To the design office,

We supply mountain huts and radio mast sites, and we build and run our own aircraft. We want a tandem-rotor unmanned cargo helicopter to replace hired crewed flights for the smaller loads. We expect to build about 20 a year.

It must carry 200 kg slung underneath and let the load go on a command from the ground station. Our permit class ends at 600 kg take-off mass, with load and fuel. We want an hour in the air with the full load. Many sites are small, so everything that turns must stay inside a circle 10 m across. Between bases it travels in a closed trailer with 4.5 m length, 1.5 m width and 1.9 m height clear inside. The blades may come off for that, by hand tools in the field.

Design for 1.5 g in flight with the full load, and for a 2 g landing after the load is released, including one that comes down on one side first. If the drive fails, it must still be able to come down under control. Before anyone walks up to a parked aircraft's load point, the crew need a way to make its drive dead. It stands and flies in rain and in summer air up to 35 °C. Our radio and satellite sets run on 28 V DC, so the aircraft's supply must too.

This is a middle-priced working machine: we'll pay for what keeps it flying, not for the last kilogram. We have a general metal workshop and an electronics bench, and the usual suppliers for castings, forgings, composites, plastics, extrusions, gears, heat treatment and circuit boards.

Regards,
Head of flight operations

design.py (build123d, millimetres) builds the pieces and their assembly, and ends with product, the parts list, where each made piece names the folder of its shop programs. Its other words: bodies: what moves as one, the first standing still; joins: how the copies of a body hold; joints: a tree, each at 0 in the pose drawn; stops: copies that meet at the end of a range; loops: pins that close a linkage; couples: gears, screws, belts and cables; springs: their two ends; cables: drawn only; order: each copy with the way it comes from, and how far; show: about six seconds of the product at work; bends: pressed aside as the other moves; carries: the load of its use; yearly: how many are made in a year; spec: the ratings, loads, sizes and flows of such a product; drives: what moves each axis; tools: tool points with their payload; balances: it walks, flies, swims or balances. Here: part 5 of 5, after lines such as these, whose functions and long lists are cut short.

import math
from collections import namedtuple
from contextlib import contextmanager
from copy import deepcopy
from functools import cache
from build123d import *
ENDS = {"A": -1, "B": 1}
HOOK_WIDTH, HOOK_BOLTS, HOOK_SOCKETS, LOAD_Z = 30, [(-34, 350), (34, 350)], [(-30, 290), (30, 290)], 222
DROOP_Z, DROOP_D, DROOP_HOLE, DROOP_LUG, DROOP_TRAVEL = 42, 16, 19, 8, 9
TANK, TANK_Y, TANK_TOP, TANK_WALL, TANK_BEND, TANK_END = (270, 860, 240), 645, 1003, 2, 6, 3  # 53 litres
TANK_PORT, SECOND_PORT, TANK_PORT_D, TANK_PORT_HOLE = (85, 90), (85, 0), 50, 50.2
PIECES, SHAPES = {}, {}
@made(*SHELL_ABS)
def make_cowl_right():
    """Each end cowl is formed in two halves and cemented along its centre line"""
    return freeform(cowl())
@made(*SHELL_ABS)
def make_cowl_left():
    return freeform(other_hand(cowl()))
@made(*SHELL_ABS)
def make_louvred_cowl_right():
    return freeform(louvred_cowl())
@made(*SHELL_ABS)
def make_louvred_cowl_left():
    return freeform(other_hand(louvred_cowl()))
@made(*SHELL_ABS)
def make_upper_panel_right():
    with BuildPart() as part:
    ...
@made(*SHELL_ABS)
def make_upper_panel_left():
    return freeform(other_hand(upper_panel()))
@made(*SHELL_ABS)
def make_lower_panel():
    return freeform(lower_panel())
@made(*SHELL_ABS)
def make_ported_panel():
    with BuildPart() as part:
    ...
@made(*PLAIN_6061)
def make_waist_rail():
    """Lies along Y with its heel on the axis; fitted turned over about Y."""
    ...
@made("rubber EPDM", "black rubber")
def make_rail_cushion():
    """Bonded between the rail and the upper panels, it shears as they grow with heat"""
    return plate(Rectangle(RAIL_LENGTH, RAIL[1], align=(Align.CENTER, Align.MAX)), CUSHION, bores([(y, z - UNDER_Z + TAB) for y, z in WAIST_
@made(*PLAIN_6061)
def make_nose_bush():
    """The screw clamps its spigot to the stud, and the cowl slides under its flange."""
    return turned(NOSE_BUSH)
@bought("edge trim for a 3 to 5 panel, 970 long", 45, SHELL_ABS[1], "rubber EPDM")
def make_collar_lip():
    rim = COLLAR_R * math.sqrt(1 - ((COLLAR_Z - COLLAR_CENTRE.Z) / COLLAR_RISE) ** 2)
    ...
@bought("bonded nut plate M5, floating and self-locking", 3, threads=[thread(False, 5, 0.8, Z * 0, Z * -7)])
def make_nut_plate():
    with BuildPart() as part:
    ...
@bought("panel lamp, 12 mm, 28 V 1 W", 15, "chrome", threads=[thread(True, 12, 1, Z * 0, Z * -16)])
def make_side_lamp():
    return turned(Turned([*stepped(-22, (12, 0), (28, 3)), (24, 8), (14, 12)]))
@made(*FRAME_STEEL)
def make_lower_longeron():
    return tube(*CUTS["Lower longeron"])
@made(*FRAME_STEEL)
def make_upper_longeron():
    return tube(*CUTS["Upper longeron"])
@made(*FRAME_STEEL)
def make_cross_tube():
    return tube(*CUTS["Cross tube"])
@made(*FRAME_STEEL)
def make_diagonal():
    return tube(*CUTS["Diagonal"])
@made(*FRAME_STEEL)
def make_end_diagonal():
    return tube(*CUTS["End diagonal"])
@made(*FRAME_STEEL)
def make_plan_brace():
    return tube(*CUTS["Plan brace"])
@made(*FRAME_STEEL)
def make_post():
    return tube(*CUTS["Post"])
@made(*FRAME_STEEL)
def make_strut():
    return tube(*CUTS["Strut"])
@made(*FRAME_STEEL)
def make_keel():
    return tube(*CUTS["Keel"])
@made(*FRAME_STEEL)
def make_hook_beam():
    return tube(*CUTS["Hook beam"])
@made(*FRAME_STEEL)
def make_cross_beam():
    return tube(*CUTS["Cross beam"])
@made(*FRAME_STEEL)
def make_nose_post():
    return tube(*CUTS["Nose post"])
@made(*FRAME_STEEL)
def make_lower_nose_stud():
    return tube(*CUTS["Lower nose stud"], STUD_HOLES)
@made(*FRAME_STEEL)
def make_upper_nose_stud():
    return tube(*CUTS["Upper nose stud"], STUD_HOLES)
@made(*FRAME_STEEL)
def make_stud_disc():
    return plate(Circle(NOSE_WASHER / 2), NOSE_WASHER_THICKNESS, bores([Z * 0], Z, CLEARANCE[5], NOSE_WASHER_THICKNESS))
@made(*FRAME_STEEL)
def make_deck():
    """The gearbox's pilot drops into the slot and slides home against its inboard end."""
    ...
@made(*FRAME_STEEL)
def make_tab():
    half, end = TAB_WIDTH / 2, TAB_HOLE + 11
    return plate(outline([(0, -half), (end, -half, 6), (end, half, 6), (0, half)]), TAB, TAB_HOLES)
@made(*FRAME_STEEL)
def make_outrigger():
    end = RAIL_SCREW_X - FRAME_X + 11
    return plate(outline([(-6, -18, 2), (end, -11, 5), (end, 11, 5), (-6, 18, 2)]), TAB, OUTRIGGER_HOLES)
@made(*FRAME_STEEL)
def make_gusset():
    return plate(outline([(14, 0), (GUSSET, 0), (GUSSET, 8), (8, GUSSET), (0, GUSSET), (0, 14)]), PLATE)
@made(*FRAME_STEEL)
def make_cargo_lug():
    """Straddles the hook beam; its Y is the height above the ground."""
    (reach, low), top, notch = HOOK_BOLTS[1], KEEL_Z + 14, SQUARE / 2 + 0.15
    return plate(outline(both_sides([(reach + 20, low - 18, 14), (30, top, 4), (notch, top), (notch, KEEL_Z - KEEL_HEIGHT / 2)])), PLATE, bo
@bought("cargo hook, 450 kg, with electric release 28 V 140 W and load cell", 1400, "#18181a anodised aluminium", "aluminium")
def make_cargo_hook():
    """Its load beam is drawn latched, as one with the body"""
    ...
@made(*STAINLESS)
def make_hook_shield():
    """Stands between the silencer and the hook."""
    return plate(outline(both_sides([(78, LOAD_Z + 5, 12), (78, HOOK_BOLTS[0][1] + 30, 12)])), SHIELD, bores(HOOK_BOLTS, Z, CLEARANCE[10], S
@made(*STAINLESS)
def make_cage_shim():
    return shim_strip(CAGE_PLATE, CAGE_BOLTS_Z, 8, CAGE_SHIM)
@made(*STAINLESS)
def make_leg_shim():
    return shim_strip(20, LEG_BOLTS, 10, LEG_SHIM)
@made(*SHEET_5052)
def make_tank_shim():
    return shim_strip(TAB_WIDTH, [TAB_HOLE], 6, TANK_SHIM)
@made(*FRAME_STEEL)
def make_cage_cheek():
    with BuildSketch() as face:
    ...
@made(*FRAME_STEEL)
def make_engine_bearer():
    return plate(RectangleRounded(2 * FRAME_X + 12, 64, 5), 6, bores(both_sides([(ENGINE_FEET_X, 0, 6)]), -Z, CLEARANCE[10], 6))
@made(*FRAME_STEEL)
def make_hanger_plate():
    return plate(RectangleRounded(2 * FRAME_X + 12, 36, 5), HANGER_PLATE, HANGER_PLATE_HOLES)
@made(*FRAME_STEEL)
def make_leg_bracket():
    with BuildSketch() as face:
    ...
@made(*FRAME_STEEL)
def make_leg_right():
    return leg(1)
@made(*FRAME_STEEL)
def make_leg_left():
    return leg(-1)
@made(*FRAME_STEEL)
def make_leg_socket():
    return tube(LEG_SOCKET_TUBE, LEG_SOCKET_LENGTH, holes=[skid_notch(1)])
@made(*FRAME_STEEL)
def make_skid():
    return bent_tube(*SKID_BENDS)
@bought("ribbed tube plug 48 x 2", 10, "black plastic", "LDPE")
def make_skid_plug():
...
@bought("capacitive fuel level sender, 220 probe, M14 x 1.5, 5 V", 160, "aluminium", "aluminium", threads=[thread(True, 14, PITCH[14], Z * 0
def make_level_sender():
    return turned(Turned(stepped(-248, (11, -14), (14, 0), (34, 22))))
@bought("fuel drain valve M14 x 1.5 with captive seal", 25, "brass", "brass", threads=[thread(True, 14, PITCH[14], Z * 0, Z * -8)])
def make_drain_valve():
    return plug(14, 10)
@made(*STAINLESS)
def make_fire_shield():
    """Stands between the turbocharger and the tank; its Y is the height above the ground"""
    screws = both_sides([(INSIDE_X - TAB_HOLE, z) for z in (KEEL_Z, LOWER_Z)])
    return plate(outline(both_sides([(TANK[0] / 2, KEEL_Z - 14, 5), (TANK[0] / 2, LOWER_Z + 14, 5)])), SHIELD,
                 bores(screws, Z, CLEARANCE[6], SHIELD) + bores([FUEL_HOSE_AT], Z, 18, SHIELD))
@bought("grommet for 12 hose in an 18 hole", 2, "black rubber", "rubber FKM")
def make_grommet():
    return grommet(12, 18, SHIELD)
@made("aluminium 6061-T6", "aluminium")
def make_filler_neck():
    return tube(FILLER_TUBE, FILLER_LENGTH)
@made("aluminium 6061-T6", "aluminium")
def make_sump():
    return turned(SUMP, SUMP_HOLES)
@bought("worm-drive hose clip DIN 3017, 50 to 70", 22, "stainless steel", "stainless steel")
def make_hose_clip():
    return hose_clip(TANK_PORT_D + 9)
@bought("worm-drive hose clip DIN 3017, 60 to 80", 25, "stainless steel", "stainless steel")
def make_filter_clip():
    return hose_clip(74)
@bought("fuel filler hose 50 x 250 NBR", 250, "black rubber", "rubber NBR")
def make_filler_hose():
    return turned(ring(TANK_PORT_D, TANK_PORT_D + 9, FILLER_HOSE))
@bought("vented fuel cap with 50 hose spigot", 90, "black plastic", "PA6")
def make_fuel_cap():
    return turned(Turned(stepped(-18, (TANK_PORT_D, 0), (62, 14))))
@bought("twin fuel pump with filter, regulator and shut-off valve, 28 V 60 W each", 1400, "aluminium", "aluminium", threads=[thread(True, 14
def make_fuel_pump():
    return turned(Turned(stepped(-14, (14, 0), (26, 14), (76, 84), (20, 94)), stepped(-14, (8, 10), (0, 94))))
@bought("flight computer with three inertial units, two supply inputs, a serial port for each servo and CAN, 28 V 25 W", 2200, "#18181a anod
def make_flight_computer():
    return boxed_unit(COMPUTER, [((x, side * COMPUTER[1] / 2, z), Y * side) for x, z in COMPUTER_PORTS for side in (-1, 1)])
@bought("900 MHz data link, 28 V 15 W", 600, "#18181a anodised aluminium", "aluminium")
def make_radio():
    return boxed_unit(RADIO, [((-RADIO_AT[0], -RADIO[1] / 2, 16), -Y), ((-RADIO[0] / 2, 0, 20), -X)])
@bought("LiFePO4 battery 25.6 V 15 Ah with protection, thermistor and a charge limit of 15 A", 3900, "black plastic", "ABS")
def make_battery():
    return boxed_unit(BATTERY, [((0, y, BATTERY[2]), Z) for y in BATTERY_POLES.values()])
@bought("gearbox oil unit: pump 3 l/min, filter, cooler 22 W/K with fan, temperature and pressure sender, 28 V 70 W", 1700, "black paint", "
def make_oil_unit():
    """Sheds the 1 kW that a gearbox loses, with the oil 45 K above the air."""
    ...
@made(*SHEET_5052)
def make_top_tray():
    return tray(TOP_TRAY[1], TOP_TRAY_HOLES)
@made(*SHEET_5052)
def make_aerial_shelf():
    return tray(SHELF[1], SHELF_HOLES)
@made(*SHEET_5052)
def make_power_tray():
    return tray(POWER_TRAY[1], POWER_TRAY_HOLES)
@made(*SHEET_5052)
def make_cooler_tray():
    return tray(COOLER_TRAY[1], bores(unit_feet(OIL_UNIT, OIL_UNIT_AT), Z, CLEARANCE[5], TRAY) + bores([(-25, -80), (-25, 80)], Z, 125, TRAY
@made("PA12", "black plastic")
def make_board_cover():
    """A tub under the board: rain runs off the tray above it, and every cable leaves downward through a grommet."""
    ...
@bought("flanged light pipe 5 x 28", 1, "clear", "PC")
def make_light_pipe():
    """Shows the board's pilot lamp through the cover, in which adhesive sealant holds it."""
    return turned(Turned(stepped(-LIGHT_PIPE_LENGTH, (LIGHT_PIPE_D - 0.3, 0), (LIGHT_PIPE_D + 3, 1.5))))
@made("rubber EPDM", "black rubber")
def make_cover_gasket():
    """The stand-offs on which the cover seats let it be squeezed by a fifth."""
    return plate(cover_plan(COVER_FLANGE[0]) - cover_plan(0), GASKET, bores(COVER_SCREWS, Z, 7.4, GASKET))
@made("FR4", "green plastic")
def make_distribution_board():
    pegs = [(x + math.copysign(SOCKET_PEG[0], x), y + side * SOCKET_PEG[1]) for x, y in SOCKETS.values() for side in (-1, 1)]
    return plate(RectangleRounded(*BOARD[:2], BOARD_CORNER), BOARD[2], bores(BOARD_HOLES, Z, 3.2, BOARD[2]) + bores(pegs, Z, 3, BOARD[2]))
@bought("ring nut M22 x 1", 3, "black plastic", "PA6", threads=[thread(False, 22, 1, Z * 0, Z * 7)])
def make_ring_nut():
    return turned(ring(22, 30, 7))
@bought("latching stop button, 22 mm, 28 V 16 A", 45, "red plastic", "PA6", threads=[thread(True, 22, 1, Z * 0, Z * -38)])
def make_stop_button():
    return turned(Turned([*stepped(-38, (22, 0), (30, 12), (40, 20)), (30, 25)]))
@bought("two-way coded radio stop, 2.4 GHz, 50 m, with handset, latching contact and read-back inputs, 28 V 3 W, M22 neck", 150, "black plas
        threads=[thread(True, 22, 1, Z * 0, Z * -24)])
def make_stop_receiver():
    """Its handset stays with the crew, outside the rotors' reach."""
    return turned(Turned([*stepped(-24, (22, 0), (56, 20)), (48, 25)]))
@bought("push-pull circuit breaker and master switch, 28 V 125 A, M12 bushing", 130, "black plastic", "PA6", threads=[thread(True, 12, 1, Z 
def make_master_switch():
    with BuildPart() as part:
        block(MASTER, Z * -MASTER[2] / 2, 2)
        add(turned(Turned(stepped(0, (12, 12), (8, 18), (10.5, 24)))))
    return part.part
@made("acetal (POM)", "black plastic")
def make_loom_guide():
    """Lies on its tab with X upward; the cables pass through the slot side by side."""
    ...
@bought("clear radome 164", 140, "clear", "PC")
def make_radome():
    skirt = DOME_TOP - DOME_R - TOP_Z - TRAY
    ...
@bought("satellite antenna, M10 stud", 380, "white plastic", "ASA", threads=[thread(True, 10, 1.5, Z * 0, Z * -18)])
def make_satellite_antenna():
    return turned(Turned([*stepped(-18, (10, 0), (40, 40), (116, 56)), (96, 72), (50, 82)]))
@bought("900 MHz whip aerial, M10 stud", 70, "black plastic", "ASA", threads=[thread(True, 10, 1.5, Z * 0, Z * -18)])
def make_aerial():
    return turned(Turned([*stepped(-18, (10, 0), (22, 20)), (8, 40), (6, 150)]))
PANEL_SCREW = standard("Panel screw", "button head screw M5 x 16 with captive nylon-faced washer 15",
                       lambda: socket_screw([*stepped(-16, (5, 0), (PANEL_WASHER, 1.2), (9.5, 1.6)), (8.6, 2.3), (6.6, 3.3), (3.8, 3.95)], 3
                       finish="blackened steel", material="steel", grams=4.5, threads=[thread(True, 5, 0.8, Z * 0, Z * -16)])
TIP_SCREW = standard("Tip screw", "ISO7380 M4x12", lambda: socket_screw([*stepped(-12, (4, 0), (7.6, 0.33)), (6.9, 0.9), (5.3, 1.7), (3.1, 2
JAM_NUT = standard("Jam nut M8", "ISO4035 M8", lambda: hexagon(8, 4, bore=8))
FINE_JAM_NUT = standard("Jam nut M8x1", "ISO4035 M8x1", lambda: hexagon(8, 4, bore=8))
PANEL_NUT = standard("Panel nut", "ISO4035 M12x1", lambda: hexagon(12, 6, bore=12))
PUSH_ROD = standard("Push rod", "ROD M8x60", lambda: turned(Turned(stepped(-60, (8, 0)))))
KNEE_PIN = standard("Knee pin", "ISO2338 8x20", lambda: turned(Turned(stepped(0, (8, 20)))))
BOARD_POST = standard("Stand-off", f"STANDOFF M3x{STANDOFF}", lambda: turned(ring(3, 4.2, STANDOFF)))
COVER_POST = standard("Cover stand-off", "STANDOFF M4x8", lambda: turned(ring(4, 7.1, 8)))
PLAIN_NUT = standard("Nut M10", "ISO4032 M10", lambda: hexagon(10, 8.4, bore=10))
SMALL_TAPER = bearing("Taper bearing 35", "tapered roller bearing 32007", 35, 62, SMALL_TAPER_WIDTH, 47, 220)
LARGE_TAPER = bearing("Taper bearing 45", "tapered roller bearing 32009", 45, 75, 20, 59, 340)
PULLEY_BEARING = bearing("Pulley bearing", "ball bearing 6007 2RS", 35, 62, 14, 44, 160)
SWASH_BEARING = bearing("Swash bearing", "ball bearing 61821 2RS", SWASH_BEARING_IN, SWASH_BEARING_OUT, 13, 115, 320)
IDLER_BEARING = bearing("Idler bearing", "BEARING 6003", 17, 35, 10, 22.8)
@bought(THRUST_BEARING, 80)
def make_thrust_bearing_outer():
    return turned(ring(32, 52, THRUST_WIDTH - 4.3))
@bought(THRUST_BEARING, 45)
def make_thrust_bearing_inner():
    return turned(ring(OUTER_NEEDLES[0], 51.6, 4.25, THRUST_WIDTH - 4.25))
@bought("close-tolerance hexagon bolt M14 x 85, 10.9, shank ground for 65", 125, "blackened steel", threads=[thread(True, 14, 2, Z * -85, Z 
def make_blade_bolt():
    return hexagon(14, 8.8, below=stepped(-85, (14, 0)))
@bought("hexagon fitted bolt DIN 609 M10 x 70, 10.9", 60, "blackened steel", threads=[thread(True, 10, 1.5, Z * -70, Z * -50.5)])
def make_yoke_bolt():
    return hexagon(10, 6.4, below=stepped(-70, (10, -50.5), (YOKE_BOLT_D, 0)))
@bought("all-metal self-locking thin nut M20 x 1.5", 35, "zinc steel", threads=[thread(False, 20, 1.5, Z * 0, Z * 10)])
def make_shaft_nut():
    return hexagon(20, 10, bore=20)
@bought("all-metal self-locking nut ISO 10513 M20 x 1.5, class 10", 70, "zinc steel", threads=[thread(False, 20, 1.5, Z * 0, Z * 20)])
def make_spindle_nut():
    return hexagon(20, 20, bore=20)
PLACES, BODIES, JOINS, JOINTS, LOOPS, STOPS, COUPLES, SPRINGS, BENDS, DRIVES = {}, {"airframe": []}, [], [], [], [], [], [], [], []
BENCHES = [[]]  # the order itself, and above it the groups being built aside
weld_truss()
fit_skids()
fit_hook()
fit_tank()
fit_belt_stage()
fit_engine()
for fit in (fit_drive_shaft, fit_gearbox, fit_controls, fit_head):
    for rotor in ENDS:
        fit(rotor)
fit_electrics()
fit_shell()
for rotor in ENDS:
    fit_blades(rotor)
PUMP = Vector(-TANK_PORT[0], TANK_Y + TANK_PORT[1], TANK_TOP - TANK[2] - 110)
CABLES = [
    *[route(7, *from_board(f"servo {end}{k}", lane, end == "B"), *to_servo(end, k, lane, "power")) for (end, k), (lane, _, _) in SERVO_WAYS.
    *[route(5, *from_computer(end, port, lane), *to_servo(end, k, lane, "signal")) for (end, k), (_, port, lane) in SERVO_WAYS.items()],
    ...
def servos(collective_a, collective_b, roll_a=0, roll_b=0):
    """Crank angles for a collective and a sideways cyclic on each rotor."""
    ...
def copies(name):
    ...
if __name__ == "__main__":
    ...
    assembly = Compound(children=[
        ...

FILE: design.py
        *copies("Tank end"),  # Tank end
        *copies("Sump"),  # Sump
        *copies("Filler neck"),  # Filler neck
        *copies("Tank shim"),  # Tank shim
        *copies("Bolt M6x12"),  # Bolt M6x12
        *copies("Bolt M6x20"),  # Bolt M6x20
        *copies("Lock nut M6"),  # Lock nut M6
        *copies("Filler hose"),  # Filler hose
        *copies("Hose clip"),  # Hose clip
        *copies("Fuel cap"),  # Fuel cap
        *copies("Fuel pump"),  # Fuel pump
        *copies("Level sender"),  # Level sender
        *copies("Drain valve"),  # Drain valve
        *copies("Cage plate"),  # Cage plate
        *copies("Pulley bearing outer"),  # Pulley bearing outer
        *copies("Pulley bearing inner"),  # Pulley bearing inner
        *copies("Pulley shaft"),  # Pulley shaft
        *copies("Pulley spacer"),  # Pulley spacer
        *copies("Key 10x8"),  # Key 10x8
        *copies("Small pulley"),  # Small pulley
        *copies("Large pulley"),  # Large pulley
        *copies("Belt"),  # Belt
        *copies("Speed pickup"),  # Speed pickup
        *copies("Key 8x7"),  # Key 8x7
        *copies("Coupling hub"),  # Coupling hub
        *copies("Washer M20"),  # Washer M20
        *copies("Shaft nut"),  # Shaft nut
        *copies("Disc pack"),  # Disc pack
        *copies("Screw M8x25"),  # Screw M8x25
        *copies("Elastic disc"),  # Elastic disc
        *copies("End collar"),  # End collar
        *copies("Cage shim"),  # Cage shim
        *copies("Screw M8x16"),  # Screw M8x16
        *copies("Idler spindle"),  # Idler spindle
        *copies("Idler bearing outer"),  # Idler bearing outer
        *copies("Idler bearing inner"),  # Idler bearing inner
        *copies("Idler"),  # Idler
        *copies("Washer M10"),  # Washer M10
        *copies("Screw M10x30"),  # Screw M10x30
        *copies("Bolt M8x50"),  # Bolt M8x50
        *copies("Jam nut M8"),  # Jam nut M8
        *copies("Header tank"),  # Header tank
        *copies("Bolt M6x16"),  # Bolt M6x16
        *copies("Pressure cap"),  # Pressure cap
        *copies("Isolator"),  # Isolator
        *copies("Screw M10x20"),  # Screw M10x20
        *copies("Engine"),  # Engine
        *copies("Crankshaft"),  # Crankshaft
        *copies("Clutch"),  # Clutch
        *copies("Screw M10x25"),  # Screw M10x25
        *copies("Silencer drum"),  # Silencer drum
        *copies("Tailpipe"),  # Tailpipe
        *copies("Silencer outlet"),  # Silencer outlet
        *copies("Silencer baffle"),  # Silencer baffle
        *copies("Silencer strap"),  # Silencer strap
        *copies("Silencer end"),  # Silencer end
        *copies("Downpipe"),  # Downpipe
        *copies("Exhaust flange"),  # Exhaust flange
        *copies("Bolt M8x16"),  # Bolt M8x16
        *copies("Heat shield"),  # Heat shield
        *copies("Oil cooler"),  # Oil cooler
        *copies("Bolt M6x10"),  # Bolt M6x10
        *copies("Radiator"),  # Radiator
        *copies("Screw M6x10"),  # Screw M6x10
        *copies("Short drive tube"),  # Short drive tube
        *copies("Tube flange"),  # Tube flange
        *copies("Screw M8x55"),  # Screw M8x55
        *copies("Lock nut M8"),  # Lock nut M8
        *copies("Long drive tube"),  # Long drive tube
        *copies("Hanger outer"),  # Hanger outer
        *copies("Hanger inner"),  # Hanger inner
        *copies("Gearbox housing"),  # Gearbox housing
        *copies("Drain plug"),  # Drain plug
        *copies("Sight glass"),  # Sight glass
        *copies("Suction nipple"),  # Suction nipple
        *copies("Shim 50x62"),  # Shim 50x62
        *copies("Taper bearing 35 outer"),  # Taper bearing 35 outer
        *copies("Taper bearing 35 inner"),  # Taper bearing 35 inner
        *copies("Mast"),  # Mast
        *copies("Bevel wheel"),  # Bevel wheel
        *copies("Gearbox cover"),  # Gearbox cover
        *copies("Shim 60x75"),  # Shim 60x75
        *copies("Taper bearing 45 outer"),  # Taper bearing 45 outer
        *copies("Taper bearing 45 inner"),  # Taper bearing 45 inner
        *copies("Lip seal"),  # Lip seal
        *copies("O-ring 212x2"),  # O-ring 212x2
        *copies("Pinion cartridge"),  # Pinion cartridge
        *copies("O-ring 72x2"),  # O-ring 72x2
        *copies("Shim 35x45"),  # Shim 35x45
        *copies("Bevel pinion"),  # Bevel pinion
        *copies("Pinion spacer"),  # Pinion spacer
        *copies("Screw M6x20"),  # Screw M6x20
        *copies("Servo plate"),  # Servo plate
        *copies("Screw M8x30"),  # Screw M8x30
        *copies("Breather"),  # Breather
        *copies("Oil jet"),  # Oil jet
        *copies("Guide sleeve"),  # Guide sleeve
        *copies("Screw M5x20"),  # Screw M5x20
        *copies("Stay eye"),  # Stay eye
        *copies("Servo"),  # Servo
        *copies("Servo output"),  # Servo output
        *copies("Screw M5x12"),  # Screw M5x12
        *copies("Servo crank"),  # Servo crank
        *copies("Crank washer"),  # Crank washer
        *copies("Screw M6x12"),  # Screw M6x12
        *copies("Fixed ring"),  # Fixed ring
        *copies("Swash socket"),  # Swash socket
        *copies("Swash ball"),  # Swash ball
        *copies("Turning ring"),  # Turning ring
        *copies("Swash bearing outer"),  # Swash bearing outer
        *copies("Swash bearing inner"),  # Swash bearing inner
        *copies("Swash retainer"),  # Swash retainer
        *copies("Screw M4x12"),  # Screw M4x12
        *copies("Swash cap"),  # Swash cap
        *copies("Screw M3x10"),  # Screw M3x10
        *copies("Stop ring"),  # Stop ring
        *copies("Knee arm"),  # Knee arm
        *copies("Knee link"),  # Knee link
        *copies("Knee pin"),  # Knee pin
        *copies("Rod end"),  # Rod end
        *copies("Rod end ball"),  # Rod end ball
        *copies("Screw M8x35"),  # Screw M8x35
        *copies("Push rod"),  # Push rod
        *copies("Swash driver"),  # Swash driver
        *copies("Set screw M6x12"),  # Set screw M6x12
        *copies("Yoke"),  # Yoke
        *copies("Yoke bolt"),  # Yoke bolt
        *copies("Teeter stop"),  # Teeter stop
        *copies("Hub block"),  # Hub block
        *copies("Spindle"),  # Spindle
        *copies("Thrust washer"),  # Thrust washer
        *copies("Needle bearing"),  # Needle bearing
        *copies("Teeter pin"),  # Teeter pin
        *copies("Pin washer"),  # Pin washer
        *copies("Head cap"),  # Head cap
        *copies("Screw M5x16"),  # Screw M5x16
        *copies("Droop plunger"),  # Droop plunger
        *copies("Droop spring"),  # Droop spring
        *copies("Screw M5x90"),  # Screw M5x90
        *copies("Grip washer"),  # Grip washer
        *copies("Grip"),  # Grip
        *copies("Grip bearing"),  # Grip bearing
        *copies("Root bearing"),  # Root bearing
        *copies("Grease nipple"),  # Grease nipple
        *copies("Pitch horn"),  # Pitch horn
        *copies("Thrust bearing outer"),  # Thrust bearing outer
        *copies("Thrust bearing inner"),  # Thrust bearing inner
        *copies("Grip spacer"),  # Grip spacer
        *copies("Spindle nut"),  # Spindle nut
        *copies("Grip seal"),  # Grip seal
        *copies("Pitch link"),  # Pitch link
        *copies("Jam nut M8x1"),  # Jam nut M8x1
        *copies("Fine rod end"),  # Fine rod end
        *copies("Fine rod end ball"),  # Fine rod end ball
        *copies("Power tray"),  # Power tray
        *copies("Stand-off"),  # Stand-off
        *copies("Cover stand-off"),  # Cover stand-off
        *copies("Battery"),  # Battery
        *copies("Screw M5x14"),  # Screw M5x14
        *copies("Lock nut M5"),  # Lock nut M5
        *copies("Oil unit"),  # Oil unit
        *copies("Distribution board"),  # Distribution board
        *copies("Cover gasket"),  # Cover gasket
        *copies("Board cover"),  # Board cover
        *copies("Grommet 7"),  # Grommet 7
        *copies("Grommet 10"),  # Grommet 10
        *copies("Light pipe"),  # Light pipe
        *copies("Screw M4x10"),  # Screw M4x10
        *copies("Cooler tray"),  # Cooler tray
        *copies("Top tray"),  # Top tray
        *copies("Grommet 44"),  # Grommet 44
        *copies("Stop button"),  # Stop button
        *copies("Stop receiver"),  # Stop receiver
        *copies("Ring nut"),  # Ring nut
        *copies("Flight computer"),  # Flight computer
        *copies("Radio"),  # Radio
        *copies("Aerial shelf"),  # Aerial shelf
        *copies("Satellite antenna"),  # Satellite antenna
        *copies("Aerial"),  # Aerial
        *copies("Radome"),  # Radome
        *copies("Master switch"),  # Master switch
        *copies("Panel nut"),  # Panel nut
        *copies("Loom guide"),  # Loom guide
        *copies("Cowl right"),  # Cowl right
        *copies("Cowl left"),  # Cowl left
        *copies("Nut plate"),  # Nut plate
        *copies("Nose bush"),  # Nose bush
        *copies("Panel screw"),  # Panel screw
        *copies("Louvred cowl right"),  # Louvred cowl right
        *copies("Louvred cowl left"),  # Louvred cowl left
        *copies("Waist rail"),  # Waist rail
        *copies("Rail cushion"),  # Rail cushion
        *copies("Upper panel right"),  # Upper panel right
        *copies("Upper panel left"),  # Upper panel left
        *copies("Side lamp"),  # Side lamp
        *copies("Lower panel"),  # Lower panel
        *copies("Ported panel"),  # Ported panel
        *copies("Collar lip"),  # Collar lip
        *copies("Air filter"),  # Air filter
        *copies("Filter clip"),  # Filter clip
        *copies("Anticlockwise blade"),  # Anticlockwise blade
        *copies("Nose rod"),  # Nose rod
        *copies("Root core"),  # Root core
        *copies("Tip block"),  # Tip block
        *copies("Anticlockwise foam"),  # Anticlockwise foam
        *copies("Blade skin"),  # Blade skin
        *copies("Upper root pad"),  # Upper root pad
        *copies("Lower root pad"),  # Lower root pad
        *copies("Set screw M10x20"),  # Set screw M10x20
        *copies("Tip cap"),  # Tip cap
        *copies("Tip screw"),  # Tip screw
        *copies("Blade bolt"),  # Blade bolt
        *copies("Lock nut M14"),  # Lock nut M14
        *copies("Clockwise blade"),  # Clockwise blade
        *copies("Clockwise foam"),  # Clockwise foam
    ])

product = {
    "name": "Tandem-rotor unmanned cargo helicopter",
    "yearly": 20,
    "pieces": PIECES,
    "bodies": BODIES,
    "joins": JOINS,
    "joints": JOINTS,
    "loops": LOOPS,
    "stops": STOPS,
    "couples": COUPLES,
    "springs": SPRINGS,
    "bends": BENDS,
    "drives": DRIVES,
    "cables": CABLES,
    "order": BENCHES[0],
    "balances": True,
    "tools": [{"on": "Cargo hook-1", "at": [0, 0, LOAD_Z], "payload_kg": 200}],
    "carries": [{"on": ["Cargo hook-1"], "newtons": 1960}],
    "show": [{"move": {"engine": 1275 * k, **{f"droop stop {end}": DROOP_TRAVEL for end in ENDS}, **servos(*demand)}, "seconds": 1, "steady": True}
             for k, demand in enumerate([(-15, -15), (20, 20), (0, 20), (8, 8, 9, 9), (8, 8, -9, 9), (0, 0)], 1)],
    "spec": {"grams": 378000, "size": [None, None, 1650], "volts": 28,
             "flows": [{"of": "petrol", "bar": 0.05, "in": [TANK_PORT[0], PUMP.Y, TANK_TOP + 10], "out": [PUMP.X, PUMP.Y, TANK_TOP - TANK[2]], "bore": 8}]},
}
